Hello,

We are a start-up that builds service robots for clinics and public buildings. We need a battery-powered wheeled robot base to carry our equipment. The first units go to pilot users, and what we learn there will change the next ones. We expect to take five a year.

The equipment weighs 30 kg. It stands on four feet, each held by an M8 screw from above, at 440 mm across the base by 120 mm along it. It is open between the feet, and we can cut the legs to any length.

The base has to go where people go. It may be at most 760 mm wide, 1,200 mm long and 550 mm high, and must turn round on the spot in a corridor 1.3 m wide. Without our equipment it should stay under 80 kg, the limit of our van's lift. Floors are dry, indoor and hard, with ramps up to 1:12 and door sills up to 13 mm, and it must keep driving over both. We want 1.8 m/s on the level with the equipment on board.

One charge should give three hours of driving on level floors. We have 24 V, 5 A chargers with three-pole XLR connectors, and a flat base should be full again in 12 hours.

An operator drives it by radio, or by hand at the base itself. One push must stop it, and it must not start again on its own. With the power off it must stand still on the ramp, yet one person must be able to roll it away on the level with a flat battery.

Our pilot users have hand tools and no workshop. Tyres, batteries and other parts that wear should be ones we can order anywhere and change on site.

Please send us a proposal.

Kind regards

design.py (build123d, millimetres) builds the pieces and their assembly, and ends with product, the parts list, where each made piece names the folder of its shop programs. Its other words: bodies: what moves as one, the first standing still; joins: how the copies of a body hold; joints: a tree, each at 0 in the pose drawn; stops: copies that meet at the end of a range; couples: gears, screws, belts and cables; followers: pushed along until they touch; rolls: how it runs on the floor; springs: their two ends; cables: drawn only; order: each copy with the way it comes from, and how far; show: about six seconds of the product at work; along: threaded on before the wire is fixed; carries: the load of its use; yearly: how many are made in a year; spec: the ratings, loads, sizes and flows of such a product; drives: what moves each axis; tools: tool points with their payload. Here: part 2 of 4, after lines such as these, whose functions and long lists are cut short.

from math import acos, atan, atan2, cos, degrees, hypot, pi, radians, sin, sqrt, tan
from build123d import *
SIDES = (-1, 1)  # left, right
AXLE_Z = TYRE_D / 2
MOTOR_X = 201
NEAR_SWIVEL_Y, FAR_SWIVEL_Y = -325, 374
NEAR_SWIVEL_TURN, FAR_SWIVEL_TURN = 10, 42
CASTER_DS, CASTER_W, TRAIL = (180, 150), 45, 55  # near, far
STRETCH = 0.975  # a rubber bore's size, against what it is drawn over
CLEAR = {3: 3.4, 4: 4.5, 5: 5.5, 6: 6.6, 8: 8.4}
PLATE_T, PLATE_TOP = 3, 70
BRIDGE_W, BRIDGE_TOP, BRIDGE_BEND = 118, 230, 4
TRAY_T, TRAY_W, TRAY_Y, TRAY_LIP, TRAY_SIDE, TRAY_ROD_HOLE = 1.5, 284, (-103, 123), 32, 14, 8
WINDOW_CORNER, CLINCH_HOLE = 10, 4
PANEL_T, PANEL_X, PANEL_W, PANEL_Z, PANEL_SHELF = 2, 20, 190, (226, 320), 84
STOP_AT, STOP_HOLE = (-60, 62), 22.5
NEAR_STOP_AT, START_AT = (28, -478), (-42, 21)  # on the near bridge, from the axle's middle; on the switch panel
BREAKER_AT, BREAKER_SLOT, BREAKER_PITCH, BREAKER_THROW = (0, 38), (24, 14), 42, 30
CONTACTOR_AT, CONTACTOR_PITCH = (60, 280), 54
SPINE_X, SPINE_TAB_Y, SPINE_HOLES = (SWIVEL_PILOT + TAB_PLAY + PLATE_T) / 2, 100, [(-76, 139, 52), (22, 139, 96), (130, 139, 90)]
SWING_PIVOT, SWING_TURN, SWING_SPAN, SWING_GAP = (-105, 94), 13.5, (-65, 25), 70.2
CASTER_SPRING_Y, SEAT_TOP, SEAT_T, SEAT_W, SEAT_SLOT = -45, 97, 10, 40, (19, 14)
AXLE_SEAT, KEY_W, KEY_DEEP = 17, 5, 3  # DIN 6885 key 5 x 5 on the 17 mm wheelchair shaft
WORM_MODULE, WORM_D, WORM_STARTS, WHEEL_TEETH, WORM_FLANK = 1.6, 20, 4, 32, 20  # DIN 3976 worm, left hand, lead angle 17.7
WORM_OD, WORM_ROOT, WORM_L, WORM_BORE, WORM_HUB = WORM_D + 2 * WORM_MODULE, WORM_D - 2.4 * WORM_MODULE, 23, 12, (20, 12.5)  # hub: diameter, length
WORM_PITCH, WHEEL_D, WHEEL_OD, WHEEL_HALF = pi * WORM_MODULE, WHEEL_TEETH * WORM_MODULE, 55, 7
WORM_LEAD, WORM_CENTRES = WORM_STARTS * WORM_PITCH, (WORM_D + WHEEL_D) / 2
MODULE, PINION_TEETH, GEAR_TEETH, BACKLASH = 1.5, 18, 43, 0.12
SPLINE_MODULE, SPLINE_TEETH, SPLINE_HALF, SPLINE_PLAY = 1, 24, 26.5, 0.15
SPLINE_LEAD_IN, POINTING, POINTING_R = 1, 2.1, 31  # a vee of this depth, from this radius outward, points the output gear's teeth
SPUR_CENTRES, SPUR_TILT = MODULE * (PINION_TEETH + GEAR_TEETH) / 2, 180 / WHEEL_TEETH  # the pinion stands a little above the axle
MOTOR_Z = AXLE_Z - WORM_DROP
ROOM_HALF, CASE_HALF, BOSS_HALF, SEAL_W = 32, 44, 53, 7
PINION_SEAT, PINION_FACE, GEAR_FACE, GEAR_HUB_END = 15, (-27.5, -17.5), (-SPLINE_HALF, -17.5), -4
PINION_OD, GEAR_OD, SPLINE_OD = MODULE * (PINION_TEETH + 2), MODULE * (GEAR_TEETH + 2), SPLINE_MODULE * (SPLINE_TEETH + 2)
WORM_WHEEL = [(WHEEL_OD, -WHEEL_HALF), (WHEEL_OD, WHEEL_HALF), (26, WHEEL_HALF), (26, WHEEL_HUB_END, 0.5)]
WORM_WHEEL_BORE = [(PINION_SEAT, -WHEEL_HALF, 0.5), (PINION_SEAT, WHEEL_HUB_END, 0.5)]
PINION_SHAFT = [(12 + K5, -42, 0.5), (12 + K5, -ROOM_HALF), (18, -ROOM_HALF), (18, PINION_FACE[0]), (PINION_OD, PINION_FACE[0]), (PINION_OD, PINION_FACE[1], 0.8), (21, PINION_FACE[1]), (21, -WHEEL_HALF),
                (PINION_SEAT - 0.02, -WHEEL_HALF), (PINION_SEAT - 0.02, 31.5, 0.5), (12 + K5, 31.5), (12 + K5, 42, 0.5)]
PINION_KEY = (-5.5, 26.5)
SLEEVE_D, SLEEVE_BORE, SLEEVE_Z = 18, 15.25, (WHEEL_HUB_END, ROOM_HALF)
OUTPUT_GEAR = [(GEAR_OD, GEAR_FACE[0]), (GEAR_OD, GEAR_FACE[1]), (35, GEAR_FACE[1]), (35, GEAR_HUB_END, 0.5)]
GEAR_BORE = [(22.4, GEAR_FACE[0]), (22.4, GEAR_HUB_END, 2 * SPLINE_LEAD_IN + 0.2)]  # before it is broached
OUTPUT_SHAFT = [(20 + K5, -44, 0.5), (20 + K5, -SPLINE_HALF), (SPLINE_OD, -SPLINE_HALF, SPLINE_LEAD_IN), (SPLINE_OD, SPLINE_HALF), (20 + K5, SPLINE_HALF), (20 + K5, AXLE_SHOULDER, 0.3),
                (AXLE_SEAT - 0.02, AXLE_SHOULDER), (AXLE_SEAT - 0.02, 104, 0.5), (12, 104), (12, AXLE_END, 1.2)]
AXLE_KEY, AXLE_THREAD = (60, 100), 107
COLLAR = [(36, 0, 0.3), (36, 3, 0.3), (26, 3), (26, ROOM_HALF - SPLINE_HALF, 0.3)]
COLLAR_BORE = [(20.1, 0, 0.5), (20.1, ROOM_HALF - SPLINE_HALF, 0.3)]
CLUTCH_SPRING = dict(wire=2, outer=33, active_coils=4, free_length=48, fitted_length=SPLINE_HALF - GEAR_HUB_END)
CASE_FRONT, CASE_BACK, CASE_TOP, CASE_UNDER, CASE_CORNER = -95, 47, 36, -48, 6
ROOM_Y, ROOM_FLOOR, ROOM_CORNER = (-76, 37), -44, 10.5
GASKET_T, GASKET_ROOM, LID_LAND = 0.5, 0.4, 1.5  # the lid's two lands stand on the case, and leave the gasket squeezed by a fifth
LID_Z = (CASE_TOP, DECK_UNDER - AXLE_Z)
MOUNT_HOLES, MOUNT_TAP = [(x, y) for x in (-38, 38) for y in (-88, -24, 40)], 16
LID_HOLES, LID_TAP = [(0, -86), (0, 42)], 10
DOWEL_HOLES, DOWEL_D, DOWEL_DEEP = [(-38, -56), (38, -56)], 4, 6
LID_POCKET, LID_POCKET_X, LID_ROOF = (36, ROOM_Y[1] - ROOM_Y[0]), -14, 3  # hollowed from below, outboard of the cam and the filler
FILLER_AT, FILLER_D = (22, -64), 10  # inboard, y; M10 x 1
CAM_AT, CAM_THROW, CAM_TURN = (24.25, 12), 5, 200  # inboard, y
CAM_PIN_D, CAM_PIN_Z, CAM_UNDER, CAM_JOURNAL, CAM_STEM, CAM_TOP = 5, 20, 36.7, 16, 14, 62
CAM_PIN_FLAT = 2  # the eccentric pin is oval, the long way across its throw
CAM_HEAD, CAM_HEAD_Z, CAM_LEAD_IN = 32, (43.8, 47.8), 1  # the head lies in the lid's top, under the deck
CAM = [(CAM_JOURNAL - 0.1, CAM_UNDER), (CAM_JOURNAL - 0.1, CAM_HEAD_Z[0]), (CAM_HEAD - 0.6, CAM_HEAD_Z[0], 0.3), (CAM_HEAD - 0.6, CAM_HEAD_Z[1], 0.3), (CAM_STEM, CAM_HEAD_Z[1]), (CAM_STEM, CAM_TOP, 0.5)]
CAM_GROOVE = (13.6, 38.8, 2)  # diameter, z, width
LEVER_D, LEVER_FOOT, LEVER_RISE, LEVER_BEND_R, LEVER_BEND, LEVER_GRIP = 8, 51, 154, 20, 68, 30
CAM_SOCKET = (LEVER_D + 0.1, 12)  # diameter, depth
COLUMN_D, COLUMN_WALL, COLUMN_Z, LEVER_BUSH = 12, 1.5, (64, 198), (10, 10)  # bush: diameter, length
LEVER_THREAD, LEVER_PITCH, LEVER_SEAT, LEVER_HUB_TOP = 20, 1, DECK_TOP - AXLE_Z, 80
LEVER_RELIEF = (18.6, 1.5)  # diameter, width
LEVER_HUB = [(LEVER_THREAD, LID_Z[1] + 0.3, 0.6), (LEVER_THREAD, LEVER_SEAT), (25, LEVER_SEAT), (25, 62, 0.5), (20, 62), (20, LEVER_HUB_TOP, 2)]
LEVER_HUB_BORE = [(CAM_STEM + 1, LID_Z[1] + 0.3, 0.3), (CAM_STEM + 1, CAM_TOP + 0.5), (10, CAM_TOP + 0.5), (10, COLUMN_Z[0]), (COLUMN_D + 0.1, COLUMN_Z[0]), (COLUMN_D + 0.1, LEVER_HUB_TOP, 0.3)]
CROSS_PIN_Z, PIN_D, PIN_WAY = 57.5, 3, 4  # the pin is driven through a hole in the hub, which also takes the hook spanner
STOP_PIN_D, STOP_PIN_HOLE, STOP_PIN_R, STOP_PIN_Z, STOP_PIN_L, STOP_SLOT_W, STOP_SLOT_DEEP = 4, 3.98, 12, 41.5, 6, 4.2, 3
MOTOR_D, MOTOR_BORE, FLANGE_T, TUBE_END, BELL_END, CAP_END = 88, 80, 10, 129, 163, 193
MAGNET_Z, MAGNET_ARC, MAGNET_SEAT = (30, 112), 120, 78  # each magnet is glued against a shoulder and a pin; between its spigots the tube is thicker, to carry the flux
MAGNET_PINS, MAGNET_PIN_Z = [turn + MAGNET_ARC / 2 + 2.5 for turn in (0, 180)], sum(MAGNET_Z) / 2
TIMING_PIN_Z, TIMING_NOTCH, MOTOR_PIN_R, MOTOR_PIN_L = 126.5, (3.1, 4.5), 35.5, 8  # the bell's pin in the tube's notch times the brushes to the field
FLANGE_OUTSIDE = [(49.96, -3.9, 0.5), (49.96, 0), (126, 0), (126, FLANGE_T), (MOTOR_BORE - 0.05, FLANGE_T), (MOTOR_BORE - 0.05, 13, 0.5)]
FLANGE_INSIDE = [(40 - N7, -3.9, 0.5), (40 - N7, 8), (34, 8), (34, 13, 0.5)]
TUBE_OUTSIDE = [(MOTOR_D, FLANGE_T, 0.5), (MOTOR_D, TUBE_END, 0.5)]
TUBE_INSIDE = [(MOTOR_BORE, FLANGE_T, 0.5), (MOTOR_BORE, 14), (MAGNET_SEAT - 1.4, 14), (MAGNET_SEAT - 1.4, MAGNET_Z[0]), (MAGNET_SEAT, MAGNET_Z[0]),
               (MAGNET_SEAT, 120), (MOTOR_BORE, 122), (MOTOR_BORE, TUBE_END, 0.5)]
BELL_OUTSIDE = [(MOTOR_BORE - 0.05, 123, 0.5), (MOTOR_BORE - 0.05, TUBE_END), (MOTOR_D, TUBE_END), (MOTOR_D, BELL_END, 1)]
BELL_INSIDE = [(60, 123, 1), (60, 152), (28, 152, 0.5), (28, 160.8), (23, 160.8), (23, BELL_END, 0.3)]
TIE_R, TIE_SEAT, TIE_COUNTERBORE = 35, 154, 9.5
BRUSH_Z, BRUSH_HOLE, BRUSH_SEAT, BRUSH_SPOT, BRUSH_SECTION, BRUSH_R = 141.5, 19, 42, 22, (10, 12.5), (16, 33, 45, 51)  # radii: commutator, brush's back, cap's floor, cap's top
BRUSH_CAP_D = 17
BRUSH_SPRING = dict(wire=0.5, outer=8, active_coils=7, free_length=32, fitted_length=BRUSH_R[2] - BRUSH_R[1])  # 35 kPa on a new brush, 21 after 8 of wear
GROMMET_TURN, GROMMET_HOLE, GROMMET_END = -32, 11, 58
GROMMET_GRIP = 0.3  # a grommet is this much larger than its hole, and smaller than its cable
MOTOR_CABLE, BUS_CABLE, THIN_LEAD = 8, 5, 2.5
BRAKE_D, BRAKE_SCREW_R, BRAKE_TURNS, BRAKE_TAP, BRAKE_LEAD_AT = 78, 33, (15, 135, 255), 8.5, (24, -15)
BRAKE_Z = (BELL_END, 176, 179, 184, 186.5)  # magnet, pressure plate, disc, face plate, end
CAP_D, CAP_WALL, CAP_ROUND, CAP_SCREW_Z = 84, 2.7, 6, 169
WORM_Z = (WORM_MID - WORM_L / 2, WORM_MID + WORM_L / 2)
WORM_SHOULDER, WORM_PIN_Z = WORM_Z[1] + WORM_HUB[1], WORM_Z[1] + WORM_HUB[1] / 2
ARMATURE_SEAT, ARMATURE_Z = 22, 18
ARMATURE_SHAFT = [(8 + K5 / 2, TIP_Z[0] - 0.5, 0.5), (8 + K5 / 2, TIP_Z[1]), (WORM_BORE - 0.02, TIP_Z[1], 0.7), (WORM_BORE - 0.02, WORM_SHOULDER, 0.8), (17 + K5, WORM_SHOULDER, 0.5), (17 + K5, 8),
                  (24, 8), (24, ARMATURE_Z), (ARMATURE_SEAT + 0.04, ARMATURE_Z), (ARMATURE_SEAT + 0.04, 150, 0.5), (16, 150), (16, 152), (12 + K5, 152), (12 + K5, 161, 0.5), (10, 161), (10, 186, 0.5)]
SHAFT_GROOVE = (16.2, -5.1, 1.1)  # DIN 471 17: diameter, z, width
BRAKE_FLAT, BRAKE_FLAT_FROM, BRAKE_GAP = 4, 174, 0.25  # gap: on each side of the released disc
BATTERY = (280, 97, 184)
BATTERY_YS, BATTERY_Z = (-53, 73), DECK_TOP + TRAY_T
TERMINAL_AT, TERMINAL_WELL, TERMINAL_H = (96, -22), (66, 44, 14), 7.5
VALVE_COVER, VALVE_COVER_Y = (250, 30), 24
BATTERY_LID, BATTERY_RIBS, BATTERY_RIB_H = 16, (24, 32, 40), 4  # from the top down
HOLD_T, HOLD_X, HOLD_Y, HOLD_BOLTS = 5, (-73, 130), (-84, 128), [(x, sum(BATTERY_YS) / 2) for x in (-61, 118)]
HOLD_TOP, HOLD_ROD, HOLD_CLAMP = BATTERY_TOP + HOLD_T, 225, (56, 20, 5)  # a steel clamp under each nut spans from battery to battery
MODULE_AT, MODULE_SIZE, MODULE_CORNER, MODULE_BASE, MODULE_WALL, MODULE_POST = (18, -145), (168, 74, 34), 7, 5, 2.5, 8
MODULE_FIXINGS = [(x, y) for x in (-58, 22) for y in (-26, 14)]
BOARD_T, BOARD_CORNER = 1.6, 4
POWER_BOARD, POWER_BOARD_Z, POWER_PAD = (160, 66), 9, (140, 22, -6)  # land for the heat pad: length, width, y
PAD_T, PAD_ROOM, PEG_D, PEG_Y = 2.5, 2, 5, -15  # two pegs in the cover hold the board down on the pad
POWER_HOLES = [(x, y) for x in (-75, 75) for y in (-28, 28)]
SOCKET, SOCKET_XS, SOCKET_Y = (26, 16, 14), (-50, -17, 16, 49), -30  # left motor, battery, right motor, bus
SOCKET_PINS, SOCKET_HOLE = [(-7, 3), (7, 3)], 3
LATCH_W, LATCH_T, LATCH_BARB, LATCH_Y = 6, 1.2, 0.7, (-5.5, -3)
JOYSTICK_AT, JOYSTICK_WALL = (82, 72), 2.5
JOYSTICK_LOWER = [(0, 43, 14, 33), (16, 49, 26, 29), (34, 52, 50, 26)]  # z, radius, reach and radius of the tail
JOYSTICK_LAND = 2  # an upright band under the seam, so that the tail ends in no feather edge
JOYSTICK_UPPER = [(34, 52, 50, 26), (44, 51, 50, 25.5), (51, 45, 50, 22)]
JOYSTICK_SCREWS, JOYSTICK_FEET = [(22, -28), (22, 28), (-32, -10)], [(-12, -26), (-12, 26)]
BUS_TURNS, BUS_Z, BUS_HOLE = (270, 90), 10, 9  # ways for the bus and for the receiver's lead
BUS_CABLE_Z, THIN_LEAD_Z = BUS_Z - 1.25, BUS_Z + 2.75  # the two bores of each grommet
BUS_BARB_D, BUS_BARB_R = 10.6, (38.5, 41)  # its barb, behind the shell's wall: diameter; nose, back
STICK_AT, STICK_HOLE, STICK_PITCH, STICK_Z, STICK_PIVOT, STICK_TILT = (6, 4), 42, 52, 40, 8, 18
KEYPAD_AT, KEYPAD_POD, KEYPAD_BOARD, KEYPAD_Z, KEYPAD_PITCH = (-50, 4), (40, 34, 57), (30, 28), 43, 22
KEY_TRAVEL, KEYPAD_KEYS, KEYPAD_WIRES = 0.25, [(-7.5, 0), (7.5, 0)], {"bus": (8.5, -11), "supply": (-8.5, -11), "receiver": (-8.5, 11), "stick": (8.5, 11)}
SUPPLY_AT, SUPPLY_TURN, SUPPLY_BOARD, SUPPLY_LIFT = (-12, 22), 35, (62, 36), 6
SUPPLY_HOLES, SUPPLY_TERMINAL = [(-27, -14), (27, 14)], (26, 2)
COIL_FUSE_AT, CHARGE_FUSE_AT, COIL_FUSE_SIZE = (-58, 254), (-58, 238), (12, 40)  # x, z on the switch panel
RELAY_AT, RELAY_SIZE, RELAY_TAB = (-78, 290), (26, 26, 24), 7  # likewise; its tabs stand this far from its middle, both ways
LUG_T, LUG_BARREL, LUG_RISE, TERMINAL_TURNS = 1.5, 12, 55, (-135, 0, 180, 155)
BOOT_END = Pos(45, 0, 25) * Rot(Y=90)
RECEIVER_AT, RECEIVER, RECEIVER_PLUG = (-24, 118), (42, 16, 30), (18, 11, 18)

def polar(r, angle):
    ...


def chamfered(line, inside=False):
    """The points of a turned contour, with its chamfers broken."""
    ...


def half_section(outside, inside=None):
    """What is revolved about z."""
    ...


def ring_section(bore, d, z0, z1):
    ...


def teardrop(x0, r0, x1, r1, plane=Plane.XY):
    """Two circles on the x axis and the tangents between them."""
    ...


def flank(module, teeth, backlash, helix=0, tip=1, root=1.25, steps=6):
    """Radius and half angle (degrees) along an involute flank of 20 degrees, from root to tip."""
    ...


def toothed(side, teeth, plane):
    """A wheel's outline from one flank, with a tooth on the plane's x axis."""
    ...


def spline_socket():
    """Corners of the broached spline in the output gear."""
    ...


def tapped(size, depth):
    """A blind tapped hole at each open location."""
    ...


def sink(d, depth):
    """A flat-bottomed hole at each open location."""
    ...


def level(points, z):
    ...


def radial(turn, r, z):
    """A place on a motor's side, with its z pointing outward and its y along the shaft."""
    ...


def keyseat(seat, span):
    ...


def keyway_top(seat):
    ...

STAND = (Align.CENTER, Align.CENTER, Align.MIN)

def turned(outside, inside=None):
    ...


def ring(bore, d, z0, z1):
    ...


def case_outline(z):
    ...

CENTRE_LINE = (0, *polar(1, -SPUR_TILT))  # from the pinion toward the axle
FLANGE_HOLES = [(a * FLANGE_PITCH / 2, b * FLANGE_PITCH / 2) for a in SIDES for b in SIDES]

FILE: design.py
STOP_SLOT_SHORT = degrees((STOP_SLOT_W - STOP_PIN_D) / 2 / STOP_PIN_R)  # so that the pin meets the slot's ends at 0 and CAM_TURN


def stop_slot():
    with BuildSketch(Plane.XY.offset(CAM_HEAD_Z[0])) as sketch:
        SlotArc(Edge.make_circle(STOP_PIN_R, Plane(CAM_AT), STOP_SLOT_SHORT, CAM_TURN - STOP_SLOT_SHORT), STOP_SLOT_W)
    return sketch.sketch


def lid_pocket():
    with BuildSketch(Plane.XY.offset(LID_Z[0])) as sketch:
        with Locations((LID_POCKET_X, sum(ROOM_Y) / 2)):
            RectangleRounded(*LID_POCKET, ROOM_CORNER)
    return sketch.sketch


def make_left_lid():
    with BuildPart() as lid:
        extrude(case_outline(LID_Z[0]), LID_Z[1] - LID_Z[0])
        with Locations((0, 0, LID_Z[0])):
            Box(2 * (CASE_HALF - LID_LAND), -2 * CASE_FRONT, GASKET_ROOM, align=STAND, mode=Mode.SUBTRACT)
        extrude(lid_pocket(), LID_Z[1] - LID_Z[0] - LID_ROOF, mode=Mode.SUBTRACT)
        for holes, d in ((MOUNT_HOLES, CLEAR[6]), (LID_HOLES, CLEAR[5]), (DOWEL_HOLES, DOWEL_D + 0.1), ([FILLER_AT], FILLER_D)):
            with level(holes, LID_Z[1]):
                Hole(d / 2)
        with level([CAM_AT], LID_Z[1]):
            sink(CAM_HEAD, LID_Z[1] - CAM_HEAD_Z[0])
        with level([CAM_AT], CAM_HEAD_Z[0]):
            CounterSinkHole(CAM_JOURNAL / 2, CAM_JOURNAL / 2 + CAM_LEAD_IN, counter_sink_angle=90)
        extrude(stop_slot(), STOP_SLOT_DEEP, dir=(0, 0, -1), mode=Mode.SUBTRACT)
    return lid.part


def make_right_lid():
    with BuildPart() as lid:
        add(mirror(make_left_lid(), Plane.YZ, mode=Mode.PRIVATE))
    return lid.part


def worm_thread(r):
    """Thickness of the worm's thread along its axis, at radius r."""
    return WORM_PITCH / 2 - (2 * r - WORM_D) * tan(radians(WORM_FLANK))


def wheel_gap(z):
    """What the worm's thread sweeps out of its wheel in the plane z, so that the two touch along a line."""
    reach = sqrt((WORM_D - WORM_ROOT / 2) ** 2 - z * z)
    root = WORM_CENTRES - reach
    radii = [root + (WHEEL_OD / 2 + 0.3 - root) * k / 5 for k in range(6)]

    def edge(r, s):
        turns = []
        for x in (root + (r - root) * k / 40 for k in range(41)):
            along = s * (worm_thread(hypot(WORM_CENTRES - x, z)) + BACKLASH) / 2 - WORM_LEAD * atan2(z, WORM_CENTRES - x) / 2 / pi
            turns += [atan2(y, x) - 2 * (y - along) / WHEEL_D for y in (side * sqrt(abs(r * r - x * x)) for side in SIDES)]
        return polar(r, s * degrees(max(s * turn for turn in turns)))

    with BuildSketch(Plane.XY.offset(z)) as sketch:
        with BuildLine():
            flanks = [Spline([edge(r, s) for r in radii]) for s in SIDES]
            for end in (0, 1):
                Line(flanks[0] @ end, flanks[1] @ end)
        make_face()
    return sketch.sketch


def make_worm_wheel():
    with BuildPart() as wheel:
        revolve(half_section(WORM_WHEEL, WORM_WHEEL_BORE), Axis.Z)
        Torus(WORM_CENTRES, WORM_D / 2 - WORM_MODULE, mode=Mode.SUBTRACT)  # throat
        gap = loft([wheel_gap((WHEEL_HALF + 0.2) * k / 2) for k in range(-2, 3)], mode=Mode.PRIVATE)
        add([Rot(Z=360 * (k + 0.5) / WHEEL_TEETH) * gap for k in range(WHEEL_TEETH)], mode=Mode.SUBTRACT)
        Box(keyway_top(PINION_SEAT), KEY_W, 2 * ROOM_HALF, align=(Align.MIN, Align.CENTER, Align.CENTER), mode=Mode.SUBTRACT)
    return wheel.part


def make_worm():
    radii = [(WORM_ROOT + (WORM_OD - WORM_ROOT) * k / 5) / 2 for k in range(6)]
    twist = 360 * WORM_L / WORM_LEAD  # at its middle a thread faces up
    starts = toothed([(r, 180 * worm_thread(r) / WORM_LEAD) for r in radii], WORM_STARTS, Plane((0, 0, WORM_Z[0]), x_dir=(*polar(1, 90 + twist / 2), 0)))
    with BuildPart() as worm:
        add(Solid.extrude_linear_with_rotation(starts.face(), (0, 0, WORM_Z[0]), (0, 0, WORM_L), -twist))
        revolve(half_section([(WORM_ROOT - 0.2, WORM_Z[1]), (WORM_HUB[0], WORM_Z[1] + 1), (WORM_HUB[0], WORM_SHOULDER)]), Axis.Z)
        revolve(half_section(chamfered([(WORM_BORE, WORM_Z[0]), (WORM_BORE, WORM_SHOULDER, 1)], True)), Axis.Z, mode=Mode.SUBTRACT)
        with Locations(Plane.YZ.shift_origin((0, 0, WORM_PIN_Z))):
            Hole(PIN_D / 2)
    return worm.part


def tooth_chamfer(d, z, size, way):
    """What is turned off the ends of teeth that run from z along way."""
    with BuildSketch(Plane.XZ) as sketch:
        Polygon((d / 2 - size - 0.2, z - way * 0.2), (d / 2 + 0.2, z - way * 0.2), (d / 2 + 0.2, z + way * (size + 0.2)), align=None)
    return sketch.sketch


def make_pinion_shaft():
    with BuildPart() as shaft:
        revolve(half_section([p for p in PINION_SHAFT if p[0] != PINION_OD]), Axis.Z)
        extrude(toothed(flank(MODULE, PINION_TEETH, BACKLASH), PINION_TEETH, Plane.XY.offset(PINION_FACE[0])), PINION_FACE[1] - PINION_FACE[0], dir=(0, 0, 1))
        revolve(tooth_chamfer(*PINION_SHAFT[5], -1), Axis.Z, mode=Mode.SUBTRACT)
        extrude(keyseat(PINION_SEAT, PINION_KEY), KEY_W, mode=Mode.SUBTRACT)
    return shaft.part


def make_sleeve():
    return ring(SLEEVE_BORE, SLEEVE_D, *SLEEVE_Z)


def make_output_gear():
    with BuildPart() as vee:
        with BuildSketch(Plane.YZ.offset(POINTING_R)):
            Polygon((-POINTING, GEAR_FACE[0]), (POINTING, GEAR_FACE[0]), (0, GEAR_FACE[0] + POINTING), align=None)
        extrude(amount=3 * MODULE)
        with Locations((POINTING_R, 0, GEAR_FACE[0])):
            Cone(POINTING, 0, POINTING, align=STAND)
    with BuildPart() as gear:
        extrude(toothed(flank(MODULE, GEAR_TEETH, BACKLASH), GEAR_TEETH, Plane.XY.offset(GEAR_FACE[0])), GEAR_FACE[1] - GEAR_FACE[0], dir=(0, 0, 1))
        revolve(half_section(OUTPUT_GEAR[2:]), Axis.Z)
        with BuildSketch():
            Polygon(*spline_socket(), align=None)
        extrude(amount=GEAR_FACE[0], mode=Mode.SUBTRACT)
        revolve(half_section(chamfered(GEAR_BORE, True)), Axis.Z, mode=Mode.SUBTRACT)
        add([Rot(Z=360 * (k + 0.5) / GEAR_TEETH) * vee.part for k in range(GEAR_TEETH)], mode=Mode.SUBTRACT)
    return gear.part


def make_output_shaft():
    with BuildPart() as shaft:
        revolve(half_section([p for p in OUTPUT_SHAFT if p[0] != SPLINE_OD]), Axis.Z)
        extrude(toothed(flank(SPLINE_MODULE, SPLINE_TEETH, 0), SPLINE_TEETH, Plane.XY), SPLINE_HALF, both=True)
        revolve(tooth_chamfer(*OUTPUT_SHAFT[2], 1), Axis.Z, mode=Mode.SUBTRACT)
        extrude(keyseat(AXLE_SEAT, AXLE_KEY), KEY_W, mode=Mode.SUBTRACT)
    return shaft.part


def make_collar():
    return turned(COLLAR, COLLAR_BORE)


def coil(wire, outer, fitted_length, **_):
    return ring(outer - 2 * wire, outer, 0, fitted_length)


def make_clutch_spring():
    return coil(**CLUTCH_SPRING)


def cam_pin():
    with BuildSketch(Plane((CAM_THROW, 0, CAM_PIN_Z))) as sketch:
        SlotCenterToCenter(CAM_PIN_FLAT, CAM_PIN_D, rotation=90)
    return sketch.sketch


def make_cam():
    d, z, width = CAM_GROOVE
    with BuildPart() as cam:
        revolve(half_section(CAM), Axis.Z)
        revolve(ring_section(d, CAM_JOURNAL, z, z + width), Axis.Z, mode=Mode.SUBTRACT)
        extrude(cam_pin(), CAM_UNDER - CAM_PIN_Z)
        with Locations((0, 0, CAM_TOP)):
            sink(*CAM_SOCKET)
        with Locations(Plane.YZ.shift_origin((0, 0, CROSS_PIN_Z))):
            Hole(PIN_D / 2)
        with Locations((STOP_PIN_R, 0, CAM_HEAD_Z[1])):
            Hole(STOP_PIN_HOLE / 2)
    return cam.part


def make_lever_hub():
    d, width = LEVER_RELIEF
    with BuildPart() as hub:
        revolve(half_section(LEVER_HUB, LEVER_HUB_BORE), Axis.Z)
        revolve(ring_section(d, LEVER_THREAD, LEVER_SEAT - width, LEVER_SEAT), Axis.Z, mode=Mode.SUBTRACT)
        with Locations(Plane.YZ.shift_origin((0, 0, CROSS_PIN_Z))):
            Hole(PIN_WAY / 2)
    return hub.part


def make_lever_column():
    with BuildPart() as column:
        revolve(ring_section(COLUMN_D - 2 * COLUMN_WALL, COLUMN_D, *COLUMN_Z), Axis.Z)
        with Locations((0, 0, COLUMN_Z[1])):
            sink(*LEVER_BUSH)
    return column.part


def make_lever_bush():
    (d, length), top = LEVER_BUSH, COLUMN_Z[1]
    return turned([(d + 0.04, top - length, 0.3), (d + 0.04, top)], [(LEVER_D + 0.1, top - length), (LEVER_D + 0.1, top, 0.3)])


def make_lever():
    knee = LEVER_FOOT + LEVER_RISE
    with BuildPart() as lever:
        with BuildLine(Plane.YZ):
            Line((0, LEVER_FOOT), (0, knee))
            bend = CenterArc((LEVER_BEND_R, knee), LEVER_BEND_R, 180, -LEVER_BEND)
            PolarLine(bend @ 1, LEVER_GRIP, 90 - LEVER_BEND)
        with BuildSketch(Plane.XY.offset(LEVER_FOOT)):
            Circle(LEVER_D / 2)
        sweep()
        chamfer(lever.faces().filter_by(GeomType.PLANE).edges(), 0.5)
        with Locations(Plane.YZ.shift_origin((0, 0, CROSS_PIN_Z))):
            Hole(PIN_D / 2)
    return lever.part


# ================================================================ motor
TIE_HOLES = [(0, s * TIE_R) for s in SIDES]
BRAKE_HOLES = [polar(BRAKE_SCREW_R, turn) for turn in BRAKE_TURNS]


def make_armature_shaft():
    d, z, width = SHAFT_GROOVE
    with BuildPart() as shaft:
        revolve(half_section(ARMATURE_SHAFT), Axis.Z)
        revolve(ring_section(d, ARMATURE_SEAT, z, z + width), Axis.Z, mode=Mode.SUBTRACT)
        with Locations((BRAKE_FLAT, 0, BRAKE_FLAT_FROM)):
            Box(10, 10, 20, align=(Align.MIN, Align.CENTER, Align.MIN), mode=Mode.SUBTRACT)
        with Locations(Plane.YZ.shift_origin((0, 0, WORM_PIN_Z))):
            Hole(PIN_D / 2)
    return shaft.part


def flange_outline():
    with BuildSketch() as sketch:
        RectangleRounded(MOTOR_D, MOTOR_D, 3)
    return sketch.sketch


def make_motor_flange():
    with BuildPart() as flange:
        revolve(half_section(FLANGE_OUTSIDE, FLANGE_INSIDE), Axis.Z)
        extrude(flange_outline(), 2 * FLANGE_T, both=True, mode=Mode.INTERSECT)
        with Locations(*FLANGE_HOLES):
            Hole(CLEAR[5] / 2)
        with Locations(*TIE_HOLES):
            Hole(5 / 2)
    return flange.part


def make_motor_tube():
    with BuildPart() as tube:
        revolve(half_section(TUBE_OUTSIDE, TUBE_INSIDE), Axis.Z)
        with Locations((MOTOR_BORE / 2, 0, TUBE_END)):
            Box(10, *TIMING_NOTCH, align=(Align.CENTER, Align.CENTER, Align.MAX), mode=Mode.SUBTRACT)
        with Locations(*[radial(turn, MOTOR_D / 2, MAGNET_PIN_Z) for turn in MAGNET_PINS]):
            sink(PIN_D, MOTOR_PIN_L)
    return tube.part


def make_end_bell():
    with BuildPart() as bell:
        revolve(half_section(BELL_OUTSIDE, BELL_INSIDE), Axis.Z)
        with level(TIE_HOLES, BELL_END):
            CounterBoreHole(CLEAR[5] / 2, TIE_COUNTERBORE / 2, BELL_END - TIE_SEAT)
        with level(BRAKE_HOLES, BELL_END):
            tapped(4, BRAKE_TAP)
        with level([BRAKE_LEAD_AT], BELL_END):
            sink(4, BELL_END - BRUSH_Z - 8)
        with Locations(*[radial(turn, MOTOR_D / 2, BRUSH_Z) for turn in (0, 180)]):
            sink(BRUSH_HOLE, MOTOR_D / 3)
            sink(BRUSH_SPOT, MOTOR_D / 2 - BRUSH_SEAT)
        with Locations(radial(GROMMET_TURN, MOTOR_D / 2, BRUSH_Z)):
            sink(GROMMET_HOLE, MOTOR_D / 3)
        with Locations(radial(0, MOTOR_BORE / 2, TIMING_PIN_Z)):
            sink(PIN_D, MOTOR_BORE / 2 - MOTOR_PIN_R)
    return bell.part


def make_brake_cap():
    with BuildPart() as cap:
        with Locations((0, 0, BELL_END)):
            Cylinder(CAP_D / 2, CAP_END - BELL_END, align=STAND)
            fillet(cap.edges().sort_by(Axis.Z)[-1], CAP_ROUND)
        revolve(half_section([(CAP_D - 2 * CAP_WALL, BELL_END), (CAP_D - 2 * CAP_WALL, CAP_END - CAP_WALL, 2.5)]), Axis.Z, mode=Mode.SUBTRACT)
        with Locations(Plane.YZ.shift_origin((0, 0, CAP_SCREW_Z))):
            Hole(CLEAR[3] / 2)
    return cap.part


def make_magnet():
    with BuildPart() as magnet:
        revolve(ring_section(62, MAGNET_SEAT - 0.1, *MAGNET_Z).rotate(Axis.Z, -MAGNET_ARC / 2), Axis.Z, MAGNET_ARC)
    return magnet.part


def make_armature():
    """Lamination stack with 16 wound slots, end turns and commutator."""
    commutator = 2 * BRUSH_R[0]
    with BuildPart() as armature:
        outside = [(50, ARMATURE_Z, 5), (54, 33), (61, 33), (61, 109), (54, 109), (50, 126, 5), (38, 126), (38, 131), (commutator, 131), (commutator, 149.5, 0.5)]
        revolve(half_section(outside, [(ARMATURE_SEAT, ARMATURE_Z), (ARMATURE_SEAT, 149.5)]), Axis.Z)
        with Locations((0, 0, 33)), PolarLocations(30, 16):
            Box(4, 2.5, 76, align=STAND, mode=Mode.SUBTRACT)
    return armature.part


def make_brush_holder():
    with BuildPart() as holder:
        revolve(half_section([(BRUSH_HOLE - 0.05, BRUSH_R[0] + 2, 0.5), (BRUSH_HOLE - 0.05, BRUSH_SEAT), (BRUSH_SPOT - 1, BRUSH_SEAT), (BRUSH_SPOT - 1, BRUSH_R[3], 1)]), Axis.Z)
        Box(BRUSH_SECTION[0] + 0.2, BRUSH_SECTION[1] + 0.2, BRUSH_R[3], align=STAND, mode=Mode.SUBTRACT)
        with Locations((0, 0, BRUSH_R[3])):
            sink(BRUSH_CAP_D, BRUSH_R[3] - BRUSH_R[2])
    return holder.part


def make_brush():
    with BuildPart() as brush:
        Box(*BRUSH_SECTION, BRUSH_R[1], align=STAND)
        Cylinder(BRUSH_R[0], 2 * BRUSH_SECTION[1], rotation=(90, 0, 0), mode=Mode.SUBTRACT)
    return brush.part


def make_brush_spring():
    return coil(**BRUSH_SPRING)


def make_brush_cap():
    with BuildPart() as cap:
        revolve(ring_section(0, BRUSH_CAP_D, *BRUSH_R[2:]), Axis.Z)
        with Locations((0, 0, BRUSH_R[3])):
            Box(12, 1.6, 3, mode=Mode.SUBTRACT)
    return cap.part


def make_grommet():
    shank, bore = GROMMET_HOLE + GROMMET_GRIP, MOTOR_CABLE - GROMMET_GRIP
    return turned([(shank, 30, 0.5), (shank, MOTOR_D / 2), (14, MOTOR_D / 2), (11, GROMMET_END)], [(bore, 30), (bore, GROMMET_END)])


def make_brake():
    """Magnet with its coil and spring, pressure plate, three spacers and face plate. It is drawn released."""
    magnet, plate, disc, face, end = BRAKE_Z
    with BuildPart() as brake:
        revolve(ring_section(24, BRAKE_D + 0.4, magnet, plate), Axis.Z)
        revolve(ring_section(24, BRAKE_D - 2, plate, disc), Axis.Z)
        revolve(ring_section(24, BRAKE_D - 2, face, end), Axis.Z)
        with level([polar(BRAKE_SCREW_R, turn + 60) for turn in BRAKE_TURNS], disc):
            Cylinder(3.5, face - disc, align=STAND)
        with level(BRAKE_HOLES, end):
            CounterBoreHole(CLEAR[4] / 2, 4.2, end - plate)
        with Locations(*[radial(turn, BRAKE_D / 2 + 0.2, CAP_SCREW_Z) for turn in (0, 180)]):
            sink(3, 7)
        with level([BRAKE_LEAD_AT], magnet + 4):
            sink(4, 4)
    return brake.part


def make_brake_disc():
    with BuildPart() as disc:
        revolve(half_section([(20, 175), (20, BRAKE_Z[2] + BRAKE_GAP), (53, BRAKE_Z[2] + BRAKE_GAP), (53, BRAKE_Z[3] - BRAKE_GAP), (20, BRAKE_Z[3] - BRAKE_GAP), (20, 186)]), Axis.Z)
        with BuildSketch(Plane.XY.offset(BRAKE_FLAT_FROM)):
            Circle(10.05 / 2)
            split(bisect_by=Plane.YZ.offset(BRAKE_FLAT + 0.03), keep=Keep.BOTTOM)
        extrude(amount=20, mode=Mode.SUBTRACT)
    return disc.part


# ================================================================ batteries and switchgear
def make_battery():
    length, width, height = BATTERY
    with BuildPart() as battery:
        Box(length - 3, width - 3, height, align=STAND)
        with Locations((0, 0, height - BATTERY_LID)):
            Box(length, width, BATTERY_LID, align=STAND)
        with Locations(*[(0, 0, height - z) for z in BATTERY_RIBS]):
            Box(length, width, BATTERY_RIB_H, align=STAND)
        fillet(battery.edges().filter_by(Axis.Z), 4)
        with BuildSketch(Plane.XY.offset(height)):  # seam of the cover over the valves
            with Locations((0, VALVE_COVER_Y)):
                RectangleRounded(*VALVE_COVER, 4)
                RectangleRounded(VALVE_COVER[0] - 2, VALVE_COVER[1] - 2, 3, mode=Mode.SUBTRACT)
        extrude(amount=-1, mode=Mode.SUBTRACT)
        floor = height - TERMINAL_WELL[2]
        with level([(s * (length - TERMINAL_WELL[0]) / 2, TERMINAL_AT[1]) for s in SIDES], floor):
            Box(*TERMINAL_WELL, align=STAND, mode=Mode.SUBTRACT)
        with level([(s * TERMINAL_AT[0], TERMINAL_AT[1]) for s in SIDES], floor):
            Cylinder(8, TERMINAL_H, align=STAND)
        with level([(s * TERMINAL_AT[0], TERMINAL_AT[1]) for s in SIDES], floor + TERMINAL_H):
            sink(6, 11)
    return battery.part


def make_terminal_guard():
    with BuildPart() as guard:
        with BuildSketch():
            RectangleRounded(42, TERMINAL_WELL[1] - 1, 3)
            Circle(STRETCH * 8, mode=Mode.SUBTRACT)
        extrude(amount=TERMINAL_H - 0.5)
    return guard.part


def barrel(rise):
    """Where a ring terminal's barrel starts, with z along it."""
    return Pos(10, 0, 3) * Rot(Y=90 - rise)


def make_lug(rise=0):
    with BuildPart() as lug:
        extrude(teardrop(0, 6.5, 12, 3), LUG_T)
        Hole(3.2)
        with Locations(barrel(rise)):
            Cylinder(3, LUG_BARREL, align=STAND)
    return lug.part


def make_booted_terminal():
    with BuildPart() as boot:
        with Locations(BOOT_END):
            Cylinder(12, 38, align=(Align.CENTER, Align.CENTER, Align.MAX))
            chamfer(boot.edges().filter_by(GeomType.CIRCLE), 2)
        Cylinder(10, 28, align=STAND)
        with Locations((0, 0, 40)):
            CounterBoreHole(3.2, 6, 40 - LUG_T)
    return boot.part


JOYSTICK_FIXINGS = [(JOYSTICK_AT[0] + x, JOYSTICK_AT[1] + y) for x, y in JOYSTICK_FEET]
SUPPLY_FIXINGS = [tuple((Pos(SUPPLY_AT) * Rot(Z=SUPPLY_TURN) * Pos(hole)).position)[:2] for hole in SUPPLY_HOLES]
COUNTERSINK, INSERT_D = 9.2, 4


def make_hold_down_plate():
    with BuildPart() as plate:
        with BuildSketch():
            with Locations((sum(HOLD_X) / 2, sum(HOLD_Y) / 2)):
                RectangleRounded(HOLD_X[1] - HOLD_X[0], HOLD_Y[1] - HOLD_Y[0], 10)
            with Locations(*HOLD_BOLTS):
                Circle(CLEAR[6] / 2, mode=Mode.SUBTRACT)
        extrude(amount=HOLD_T)
        with Locations(*[Plane((x, y, 0), z_dir=(0, 0, -1)) for x, y in JOYSTICK_FIXINGS]):
            CounterSinkHole(CLEAR[4] / 2, COUNTERSINK / 2, HOLD_T, 90)
        with Locations(*SUPPLY_FIXINGS):
            Hole(INSERT_D / 2)
    return plate.part


def make_hold_down_clamp():
    with BuildPart() as clamp:
        with BuildSketch():
            SlotOverall(*HOLD_CLAMP[:2], rotation=90)
            Circle(CLEAR[6] / 2, mode=Mode.SUBTRACT)
        extrude(amount=HOLD_CLAMP[2])
    return clamp.part


def make_fuse_holder(d, length):
    with BuildPart() as part:
        with Locations((0, 0, d / 2 + 1)):
            Cylinder(d / 2, length, rotation=(0, 90, 0))
            chamfer(part.edges().filter_by(GeomType.CIRCLE), d / 10)
        Box(length / 2, d / 2, 4, align=STAND)
    return part.part

def make_quick_connector():
    """One half of an SB50 pair; it mates along -x at x = 0."""
    with BuildPart() as housing:
        Box(41, 36, 16, align=(Align.MIN, Align.CENTER, Align.MIN))
        chamfer(housing.edges().filter_by(Axis.X), 1.5)
        with Locations((28, 0, 16)):
            Box(26, 5, 5, mode=Mode.SUBTRACT)
        with Locations(*[(x, 0, 16) for x in (4, 8, 12)]):
            Box(1.5, 36, 2, mode=Mode.SUBTRACT)
        with Locations(*[Plane((41, s * 9, 8), z_dir=(1, 0, 0)) for s in SIDES]):
            sink(11, 6)
    return housing.part


def make_stop_switch():
    with BuildPart() as switch:
        revolve(half_section([(21, -42, 1), (21, -14), (22, -14), (22, 0), (30, 0), (30, 8, 1)]), Axis.Z)
        with Locations((0, 0, 8)):
            sink(14.2, 16)
        with level([(s * 6, 0) for s in SIDES], -48):
            Box(1, 5, 6, align=STAND)
    return switch.part


def make_stop_knob():
    with BuildPart() as knob:
        revolve(half_section([(14, -4), (14, 12), (40, 12), (40, 24)]), Axis.Z)
        fillet(knob.edges().sort_by(Axis.Z)[-1], 7)
    return knob.part


def make_stop_nut():
    return ring(22, 29, -PANEL_T - 6, -PANEL_T)


def make_start_cap():
    """Flush in its collar, which is like the stop switch's."""
    return ring(0, 14, -4, 7)


def make_relay():
    with BuildPart() as relay:
        Box(*RELAY_SIZE, align=STAND)
        with level([(a * RELAY_TAB, b * RELAY_TAB) for a in SIDES for b in SIDES], RELAY_SIZE[2]):
            Box(5, 0.8, 8, align=STAND)
    return relay.part


def make_breaker():
    with BuildPart() as breaker:
        Box(BREAKER_PITCH + 9, 19, 47, align=(Align.CENTER, Align.CENTER, Align.MAX))
        Box(BREAKER_SLOT[0] - 1, BREAKER_SLOT[1] - 1, 5, align=STAND)
        Box(16, 9.4, 10, mode=Mode.SUBTRACT)
        with Locations(*[(s * BREAKER_PITCH / 2, 0) for s in SIDES]):
            sink(3, 8)
        with level([(s * 16, 0) for s in SIDES], -59):
            Cylinder(3, 12, align=STAND)
        with level([(s * 3, 0) for s in SIDES], -53):  # auxiliary contact
            Box(0.8, 4.8, 6, align=STAND)
    return breaker.part


def make_breaker_toggle():
    with BuildPart() as toggle:
        Cylinder(4.9, 9.2, rotation=(90, 0, 0))
        Box(6, 9.2, 16, align=STAND)
    return toggle.part


def make_contactor():
    with BuildPart() as contactor:
        with BuildSketch():
            SlotCenterToCenter(CONTACTOR_PITCH, 14)
            with Locations(*[(s * CONTACTOR_PITCH / 2, 0) for s in SIDES]):
                Circle(CLEAR[4] / 2, mode=Mode.SUBTRACT)
        extrude(amount=4)
        Cylinder(20, 48, align=STAND)
        with level([(s * 10, 0) for s in SIDES], 48):
            Cylinder(3, 10, align=STAND)
        with level([(s * 5, -13) for s in SIDES], 48):
            Box(4, 1, 6, align=STAND)
    return contactor.part


# ================================================================ power module
def module_outline(inset=0):
    with BuildSketch() as sketch:
        RectangleRounded(MODULE_SIZE[0] - 2 * inset, MODULE_SIZE[1] - 2 * inset, MODULE_CORNER - inset)
    return sketch.sketch


def pad_outline(play=0):
    with BuildSketch() as sketch:
        RectangleRounded(POWER_PAD[0] - 4 + 2 * play, POWER_PAD[1] - 4 + 2 * play, 4 + play)
    return sketch.sketch


def make_module_base():
    """The heat sink: four posts carry the board, and a land takes the bridges' heat."""
    with BuildPart() as base:
        extrude(module_outline(), MODULE_BASE)
        with Locations(*POWER_HOLES):
            Cylinder(MODULE_POST / 2, POWER_BOARD_Z, align=STAND)
            Hole(3 / 2)
        with BuildSketch():
            with Locations((0, POWER_PAD[2])):
                RectangleRounded(*POWER_PAD[:2], 3)
        extrude(amount=POWER_BOARD_Z - 1)
        extrude(Pos(0, POWER_PAD[2], POWER_BOARD_Z - PAD_ROOM) * pad_outline(0.1), PAD_ROOM, mode=Mode.SUBTRACT)
        with Locations(*MODULE_FIXINGS):
            Hole(4 / 2)
    return base.part


def make_heat_pad():
    with BuildPart() as pad:
        extrude(pad_outline(), PAD_T)
    return pad.part


def board(size, holes):
    with BuildPart(mode=Mode.PRIVATE) as part:
        with BuildSketch():
            RectangleRounded(*size, BOARD_CORNER)
            with Locations(*holes):
                Circle(3.2 / 2, mode=Mode.SUBTRACT)
        extrude(amount=BOARD_T)
    return part.part


def make_power_board():
    with BuildPart() as part:
        add(board(POWER_BOARD, POWER_HOLES))
        with Locations(*[(x, SOCKET_Y) for x in SOCKET_XS]), Locations(*SOCKET_PINS):
            Hole(SOCKET_HOLE / 2)
    return part.part


SOCKET_Z = POWER_BOARD_Z + BOARD_T
MODULE_SCREW_SEAT = 26


def make_module_cover():
    length, width, height = MODULE_SIZE
    with BuildPart() as cover:
        extrude(Pos(Z=MODULE_BASE) * module_outline(), height - MODULE_BASE)
        chamfer(cover.faces().sort_by(Axis.Z)[-1].edges(), 3)
        extrude(module_outline(MODULE_WALL), height - 4, mode=Mode.SUBTRACT)
        with level(POWER_HOLES, SOCKET_Z):
            Cylinder(4.5, height - 3 - SOCKET_Z, align=STAND)
        with level([(x, PEG_Y) for x in SOCKET_XS[::2]], SOCKET_Z):
            Cylinder(PEG_D / 2, height - 3 - SOCKET_Z, align=STAND)
        with level(POWER_HOLES, height):
            CounterBoreHole(CLEAR[3] / 2, 3.1, height - MODULE_SCREW_SEAT)
        with level([(x, -width / 2) for x in SOCKET_XS], MODULE_BASE):
            Box(SOCKET[0] + 0.8, 3 * MODULE_WALL, SOCKET_Z + SOCKET[2] + 0.4 - MODULE_BASE, align=STAND, mode=Mode.SUBTRACT)
            Box(LATCH_W + 2, 3 * MODULE_WALL, SOCKET_Z + SOCKET[2] + 4.4 - MODULE_BASE, align=STAND, mode=Mode.SUBTRACT)
        with level([(0, y) for y in (-14, -6)], height):  # grooves across the top
            Box(length - 36, 3, 3, mode=Mode.SUBTRACT)
        with Locations((0, 15, height)):
            Box(length - 36, 26, 2, mode=Mode.SUBTRACT)
    return cover.part


def make_socket(code):
    """Keyed by the rib in its mouth, which faces -y."""
    with BuildPart() as socket:
        Box(*SOCKET, align=STAND)
        with Locations((0, -SOCKET[1] / 2, SOCKET[2] / 2)):
            Box(SOCKET[0] - 4, 16, SOCKET[2] - 4, mode=Mode.SUBTRACT)
        with Locations((code, -SOCKET[1] / 4, SOCKET[2] - 3)):
            Box(2, SOCKET[1] / 2, 2)
        with Locations((0, sum(LATCH_Y) / 2, SOCKET[2])):  # window for the latch
            Box(LATCH_W + 0.4, LATCH_Y[1] - LATCH_Y[0] + 0.2, 4, mode=Mode.SUBTRACT)
        with level(SOCKET_PINS, -3):
            Cylinder(SOCKET_HOLE / 2 - 0.1, 3, align=STAND)
    return socket.part


PLUG_END = -SOCKET[1] / 2 - 34


def make_plug(code):
    mouth, mid = -SOCKET[1] / 2, SOCKET[2] / 2
    with BuildPart() as plug:
        with BuildSketch(Plane.XZ.shift_origin((0, 0, mid)).offset(-mouth)):
            RectangleRounded(SOCKET[0], SOCKET[2] + 2, 3)
        grip = extrude(amount=18)
        with BuildSketch(grip.faces().sort_by(Axis.Y)[0]):
            RectangleRounded(SOCKET[2], SOCKET[2], 3)
        extrude(amount=mouth - 18 - PLUG_END, taper=4)
        with Locations((0, mouth / 2, mid)):
            Box(SOCKET[0] - 4.1, -mouth, SOCKET[2] - 4.1)
        with Locations((code, mouth / 2, SOCKET[2] - 3)):
            Box(2.2, -mouth, 2.2, mode=Mode.SUBTRACT)
        root, top, (catch, nose) = mouth - 18, SOCKET[2], LATCH_Y
        with BuildSketch(Plane.YZ):  # latch: a fingernail lifts it
            Polygon((root, top), (root + 3, top), (root + 3, top + 1.6), (catch, top + 1.6), (catch, top - LATCH_BARB), (catch + 0.6, top - LATCH_BARB), (nose, top + 0.4),
                    (nose, top + 1.6 + LATCH_T), (root, top + 1.6 + LATCH_T), align=None)
        extrude(amount=LATCH_W / 2, both=True)
    return plug.part


CHARGE_PLUG_L = 108


def make_charge_plug():
    """Lies along -y from its cable end, on its flat side."""
    with BuildPart() as plug:
        for y, w, h in ((0, 13, 13), (35, 18, 16), (88, 36, 26), (CHARGE_PLUG_L, 38, 27)):
            with BuildSketch(Plane.XZ.offset(y)):
                RectangleRounded(w, h, 0.36 * h, align=(Align.CENTER, Align.MIN))
        loft(ruled=True)
        with Locations(Plane.XZ.offset(CHARGE_PLUG_L).shift_origin((0, -CHARGE_PLUG_L, 13.5))):
            Cylinder(8, 14, align=STAND)
    return plug.part


def make_tie_mount():
    with BuildPart() as mount:
        Box(22, 22, 2, align=STAND)
        Box(10, 10, 5, align=STAND)
        with Locations((0, 0, 2)):
            Box(10, 5, 1.6, align=STAND, mode=Mode.SUBTRACT)
    return mount.part


# ================================================================ joystick module, receiver and its supply
def joystick_sections(rows, wall=0, floor=0, roof=0):
    """Outlines of a shell, or of the room in it; the tail points to -x."""
    heights = [rows[0][0] + floor, rows[1][0], rows[2][0] - roof]
    return [teardrop(-reach, tail - wall, 0, r - wall, Plane.XY.offset(z)) for z, (_, r, reach, tail) in zip(heights, rows)]


SEAM_Z = JOYSTICK_UPPER[0][0]
ROOF_Z = JOYSTICK_UPPER[-1][0]
STICK_HOLES = [(STICK_AT[0] + s * STICK_PITCH / 2, STICK_AT[1]) for s in SIDES]
KEYPAD_HOLES = [(0, s * KEYPAD_PITCH / 2) for s in SIDES]


def on_keypad(points):
    return [(KEYPAD_AT[0] + x, KEYPAD_AT[1] + y) for x, y in points]


def make_joystick_base():
    with BuildPart() as shell:
        outside = joystick_sections(JOYSTICK_LOWER, roof=JOYSTICK_LAND)
        loft(outside)
        extrude(outside[-1], JOYSTICK_LAND, dir=(0, 0, 1))
        loft(joystick_sections(JOYSTICK_LOWER, JOYSTICK_WALL + 0.5, floor=JOYSTICK_WALL), mode=Mode.SUBTRACT)
        with Locations(*JOYSTICK_SCREWS):
            Cylinder(5, SEAM_Z, align=STAND)
            Hole(CLEAR[3] / 2)
            Cylinder(3.25, SEAM_Z - 4, align=STAND, mode=Mode.SUBTRACT)
        with Locations(*JOYSTICK_FEET):
            Cylinder(5.5, 11, align=STAND)
            Cylinder(2.5, 9, align=STAND, mode=Mode.SUBTRACT)
        with Locations(*[radial(turn, JOYSTICK_LOWER[2][1], SEAM_Z) for turn in (245, 270, 295)]):  # slots for the sounder
            Box(19, 9, 14, mode=Mode.SUBTRACT)
        with Locations(*[radial(turn, 54, BUS_Z) for turn in BUS_TURNS]):
            sink(BUS_HOLE, 18)
    return shell.part


def make_bus_grommet():
    shank, (nose, back) = BUS_HOLE + GROMMET_GRIP, BUS_BARB_R
    with BuildPart() as grommet:
        revolve(half_section([(BUS_HOLE - GROMMET_GRIP, nose), (BUS_BARB_D, back), (shank, back), (shank, 49.5), (13, 49.5), (10, 58)]), Axis.Z)
        for d, z in ((BUS_CABLE, BUS_CABLE_Z), (THIN_LEAD, THIN_LEAD_Z)):
            with Locations((0, z - BUS_Z, back)):
                Hole((d - GROMMET_GRIP) / 2)
    return grommet.part


def make_joystick_top():
    with BuildPart() as shell:
        loft(joystick_sections(JOYSTICK_UPPER))
        with BuildSketch(Plane.XY.offset(KEYPAD_Z + 2)):
            with Locations(KEYPAD_AT):
                RectangleRounded(*KEYPAD_POD[:2], 8)
        extrude(amount=KEYPAD_POD[2] - KEYPAD_Z - 2)
        fillet(shell.faces().sort_by(Axis.Z)[-1].edges(), 2)
        loft(joystick_sections(JOYSTICK_UPPER, JOYSTICK_WALL, roof=JOYSTICK_WALL), mode=Mode.SUBTRACT)
        with BuildSketch(Plane.XY.offset(KEYPAD_Z)):
            with Locations(KEYPAD_AT):
                RectangleRounded(KEYPAD_POD[0] - 2 * JOYSTICK_WALL, KEYPAD_POD[1] - 2 * JOYSTICK_WALL, 5.5)
        extrude(amount=KEYPAD_POD[2] - JOYSTICK_WALL - KEYPAD_Z, mode=Mode.SUBTRACT)
        for holes, z, top in ((JOYSTICK_SCREWS, SEAM_Z, ROOF_Z), (STICK_HOLES, STICK_Z, ROOF_Z), (on_keypad(KEYPAD_HOLES), KEYPAD_Z + BOARD_T, KEYPAD_POD[2])):
            with level(holes, z):
                Cylinder(3.5, top - 1 - z, align=STAND)
                Cylinder(1.15, min(top - 1.5 - z, 11), align=STAND, mode=Mode.SUBTRACT)
        with level([STICK_AT], ROOF_Z):
            sink(STICK_HOLE, JOYSTICK_WALL)
        with level(on_keypad(KEYPAD_KEYS), KEYPAD_POD[2]):
            sink(5, JOYSTICK_WALL)
    return shell.part


def make_stick():
    """Body of the Hall-effect stick; z = 0 is the top of its flange."""
    with BuildPart() as stick:
        revolve(half_section([(34, -24, 1), (34, 0), (41, 0), (41, 13), (34, 15)]), Axis.Z)
        with Locations((0, 0, STICK_PIVOT)):
            Sphere(16.1, mode=Mode.SUBTRACT)
        with BuildSketch():
            SlotCenterToCenter(STICK_PITCH, 10)
            Circle(22)
            with Locations(*[(x - STICK_AT[0], 0) for x, _ in STICK_HOLES]):
                Circle(CLEAR[3] / 2, mode=Mode.SUBTRACT)
        extrude(amount=-4)
    return stick.part


def make_stick_lever():
    """With no knob; z = 0 is its pivot."""
    with BuildPart() as lever:
        Sphere(16)
        revolve(half_section([(26, 9), (28, 12), (34, 14), (25, 17), (27, 21), (17, 25), (16, 33, 3)]), Axis.Z)
    return lever.part


def make_keypad_board():
    return board(KEYPAD_BOARD, KEYPAD_HOLES)


def make_push_button():
    with BuildPart() as button:
        Box(6, 6, 3.6, align=STAND)
        with Locations((0, 0, 3.6)):
            sink(3.6, 2.6)
    return button.part


def make_push_key():
    return ring(0, 3.5, 1 + KEY_TRAVEL, 14)


def make_supply_board():
    return board(SUPPLY_BOARD, SUPPLY_HOLES)


def make_board_spacer():
    return ring(3.2, 6, 0, SUPPLY_LIFT)


def make_receiver():
    with BuildPart() as receiver:
        Box(*RECEIVER, align=STAND)
        chamfer(receiver.faces().sort_by(Axis.Z)[-1].edges(), 2)
        with Locations((-RECEIVER[0] / 2, 0, RECEIVER[2] - 4)):  # aerial
            Cylinder(2, 28, rotation=(0, 90, 0))
        with Locations((RECEIVER[0] / 2, 0, RECEIVER[2] / 2)):
            Box(*RECEIVER_PLUG, mode=Mode.SUBTRACT)
    return receiver.part


def make_receiver_plug():
    with BuildPart() as plug:
        Box(RECEIVER_PLUG[0], RECEIVER_PLUG[1] + 0.06, RECEIVER_PLUG[2])
    return plug.part


# ================================================================ standard parts
def hexagon(across_flats, z):
    with BuildSketch(Plane.XY.offset(z)) as sketch:
        RegularPolygon(across_flats / 2, 6, major_radius=False)
    return sketch.sketch


def make_cap_screw(d, length):  # ISO 4762
    head, key = {3: (5.5, 2.5), 4: (7, 3), 5: (8.5, 4), 6: (10, 5)}[d]
    with BuildPart() as screw:
        revolve(half_section([(d, -length, 0.12 * d), (d, 0), (head, 0), (head, d, 0.08 * d)]), Axis.Z)
        extrude(hexagon(key, d), -0.55 * d, mode=Mode.SUBTRACT)
    return screw.part


def make_button_screw(d, length):  # ISO 7380
    head, key = {3: (5.7, 2), 4: (7.6, 2.5), 6: (10.5, 4)}[d]
    with BuildPart() as screw:
        revolve(half_section([(d, -length, 0.1 * d), (d, 0), (head, 0), (head, 0.08 * d), (0.9 * head, 0.24 * d), (0.5 * head, 0.55 * d)]), Axis.Z)
        extrude(hexagon(key, 0.55 * d), -0.33 * d, mode=Mode.SUBTRACT)
    return screw.part


def make_countersunk_screw(length):  # ISO 10642 M4
    with BuildPart() as screw:
        revolve(half_section([(4, -length, 0.4), (4, -2.48), (8.96, 0)]), Axis.Z)
        extrude(hexagon(2.5, 0), -1.8, mode=Mode.SUBTRACT)
    return screw.part


def make_tapping_screw(length):  # 2.9, pan head
    with BuildPart() as screw:
        revolve(half_section([(0.6, -length), (2.9, 2.3 - length), (2.9, 0), (5.5, 0), (5.5, 2.4, 0.9)]), Axis.Z)
    return screw.part


def make_hexagon_bolt(length):  # ISO 4014 M8
    with BuildPart() as bolt:
        revolve(half_section([(8, -length, 0.6), (8, 0)]), Axis.Z)
        extrude(hexagon(13, 0), 5.3)
    return bolt.part


def make_locknut(d):  # ISO 7040
    flats, height, collar, top = {4: (7, 3.2, 6.6, 5), 6: (10, 5.2, 9.4, 7), 8: (13, 6.8, 12.2, 9.2), 12: (18, 10.8, 16.9, 14.4)}[d]
    with BuildPart() as nut:
        extrude(hexagon(flats, 0), height)
        revolve(half_section([(collar, height), (collar, top, 0.1 * d)]), Axis.Z)
        Hole(d / 2)
    return nut.part


def make_filler_plug():  # DIN 910
    with BuildPart() as plug:
        revolve(half_section([(FILLER_D, -8, 0.6), (FILLER_D, 0), (14, 0), (14, 3)]), Axis.Z)
        extrude(hexagon(10, 3), 6)
    return plug.part


def make_clinch_stud():  # M4 x 12, its head flush with the sheet
    return turned([(CLINCH_HOLE, 0), (CLINCH_HOLE, 12, 0.45)])


def make_pin(d, length):
    return turned([(d, 0, 0.1 * d), (d, length, 0.1 * d)])


def make_key(span):
    with BuildPart() as key:
        with BuildSketch():
            SlotOverall(span[1] - span[0], KEY_W)
        extrude(amount=KEY_W)
    return key.part


BEARINGS = {608: (8, 22, 7), 688: (8, 16, 5), 6001: (12, 28, 8), 6004: (20, 42, 12), 6201: (12, 32, 10), 6203: (17, 40, 12)}


def make_inner_ring(number):
    bore, d, width = BEARINGS[number]
    land, corner = bore + 0.32 * (d - bore), 0.03 * bore
    return turned([(land, 0), (land, width)], [(bore, 0, corner), (bore, width, corner)])


def make_outer_ring(number):
    """With the balls and shields, which stand back from the faces."""
    bore, d, width = BEARINGS[number]
    land, gap = d - 0.32 * (d - bore), bore + 0.32 * (d - bore) + 0.4
    return turned([(d, 0), (d, width)], [(land, 0), (land, 0.3), (gap, 0.3), (gap, width - 0.3), (land, width - 0.3), (land, width)])


def make_circlip(bore, d, t):
    with BuildPart() as clip:
        revolve(ring_section(bore, d, 0, t), Axis.Z, 320)
    return clip.part


def make_lip_seal(shaft, d):
    return turned([(d, 0, 0.5), (d, SEAL_W, 0.5)], [(d - 4, 0), (d - 4, SEAL_W - 2), (shaft + 4, SEAL_W - 2), (shaft + 3, 1), (shaft, 1.5), (shaft, 2.5), (shaft + 1.5, SEAL_W)])


def make_bore_cap(d):
    with BuildPart() as cap:
        revolve(half_section([(d, 0, 0.5), (d, SEAL_W, 0.5)]), Axis.Z)
        Cylinder(d / 2 - 2, SEAL_W - 2, align=STAND, mode=Mode.SUBTRACT)
    return cap.part


def make_o_ring():
    with BuildPart() as o_ring:
        Torus((13 + 1.5) / 2, 1.5 / 2)
    return o_ring.part


# ================================================================ places
def gearbox(s):
    return Pos(s * MOTOR_X, 0, AXLE_Z)


def across(s, out=0):
    """On the axle, with z pointing outward."""
    return Plane((s * (MOTOR_X + out), 0, AXLE_Z), x_dir=CENTRE_LINE, z_dir=(s, 0, 0)).location


def layshaft(s, out=0):
    return across(s, out) * Pos(X=-SPUR_CENTRES)


def motor(s, z=0):
    """On a motor; the right one is the left one turned half round, so both cables leave inboard."""
    return Plane((s * MOTOR_X, CASE_FRONT - z, MOTOR_Z), x_dir=(-s, 0, 0), z_dir=(0, -1, 0)).location


def rotor(s, z=0):
    return Plane((s * MOTOR_X, CASE_FRONT - z, MOTOR_Z), x_dir=(1, 0, 0), z_dir=(0, -1, 0)).location


def lever(s, z=0):
    return gearbox(s) * Pos(-s * CAM_AT[0], CAM_AT[1], z)


def in_fork(k, y, z, x):
    return SWIVELS[k] * Plane((x, y, z), x_dir=(0, 1, 0), z_dir=(1, 0, 0)).location


def caster_axle(k, x=0):
    return in_fork(k, TRAIL, CASTER_DS[k] / 2, x)


def swing_pivot(x=0):
    return in_fork(1, *SWING_PIVOT, x)


def in_keyseat(seat, span):
    return Plane((seat / 2 - KEY_DEEP, 0, sum(span) / 2), x_dir=(0, 0, 1), z_dir=(1, 0, 0)).location


FLIP = Rot(X=180)
SPINES = [Plane.YZ.offset(s * SPINE_X - PLATE_T / 2).location for s in SIDES]
SWIVELS = [Pos(0, NEAR_SWIVEL_Y) * Rot(Z=NEAR_SWIVEL_TURN), Pos(0, FAR_SWIVEL_Y) * Rot(Z=FAR_SWIVEL_TURN)]
CASTERS, SPRING_AXIS = (0, 1), SWIVELS[1] * Pos(Y=CASTER_SPRING_Y)
BRUSHES = [motor(s) * radial(turn, 0, BRUSH_Z) for s in SIDES for turn in (0, 180)]
BATTERIES = [Pos(0, y, BATTERY_Z) * Rot(Z=turn) for y, turn in zip(BATTERY_YS, (0, 180))]
TERMINALS = [b * Pos(s * TERMINAL_AT[0], TERMINAL_AT[1], BATTERY[2] - TERMINAL_WELL[2] + TERMINAL_H) for b in BATTERIES for s in SIDES]  # plus, minus of each
LUGS = [place * Rot(Z=turn) for place, turn in zip(TERMINALS, TERMINAL_TURNS)]
PANEL = Pos(PANEL_X, TRAY_Y[1], PANEL_Z[1])
CONTACTOR = PANEL * Plane((CONTACTOR_AT[0], PANEL_T, CONTACTOR_AT[1] - PANEL_Z[1]), x_dir=(-1, 0, 0), z_dir=(0, 1, 0)).location
BREAKER = PANEL * Pos(*BREAKER_AT, -PANEL_T)
STOP_PLACES, START_PLACE = [PANEL * Pos(STOP_AT), Pos(*NEAR_STOP_AT, BRIDGE_TOP)], PANEL * Pos(START_AT)  # far, near
COIL_FUSE, CHARGE_FUSE, RELAY = (PANEL * Plane((x, PANEL_T, z - PANEL_Z[1]), x_dir=(-1, 0, 0), z_dir=(0, 1, 0)).location for x, z in (COIL_FUSE_AT, CHARGE_FUSE_AT, RELAY_AT))
POWER_MODULE = Pos(*MODULE_AT, BRIDGE_TOP)
SOCKETS = [POWER_MODULE * Pos(x, SOCKET_Y, SOCKET_Z) for x in SOCKET_XS]
JOYSTICK = Pos(*JOYSTICK_AT, HOLD_TOP)
STICK = JOYSTICK * Pos(*STICK_AT, STICK_Z)
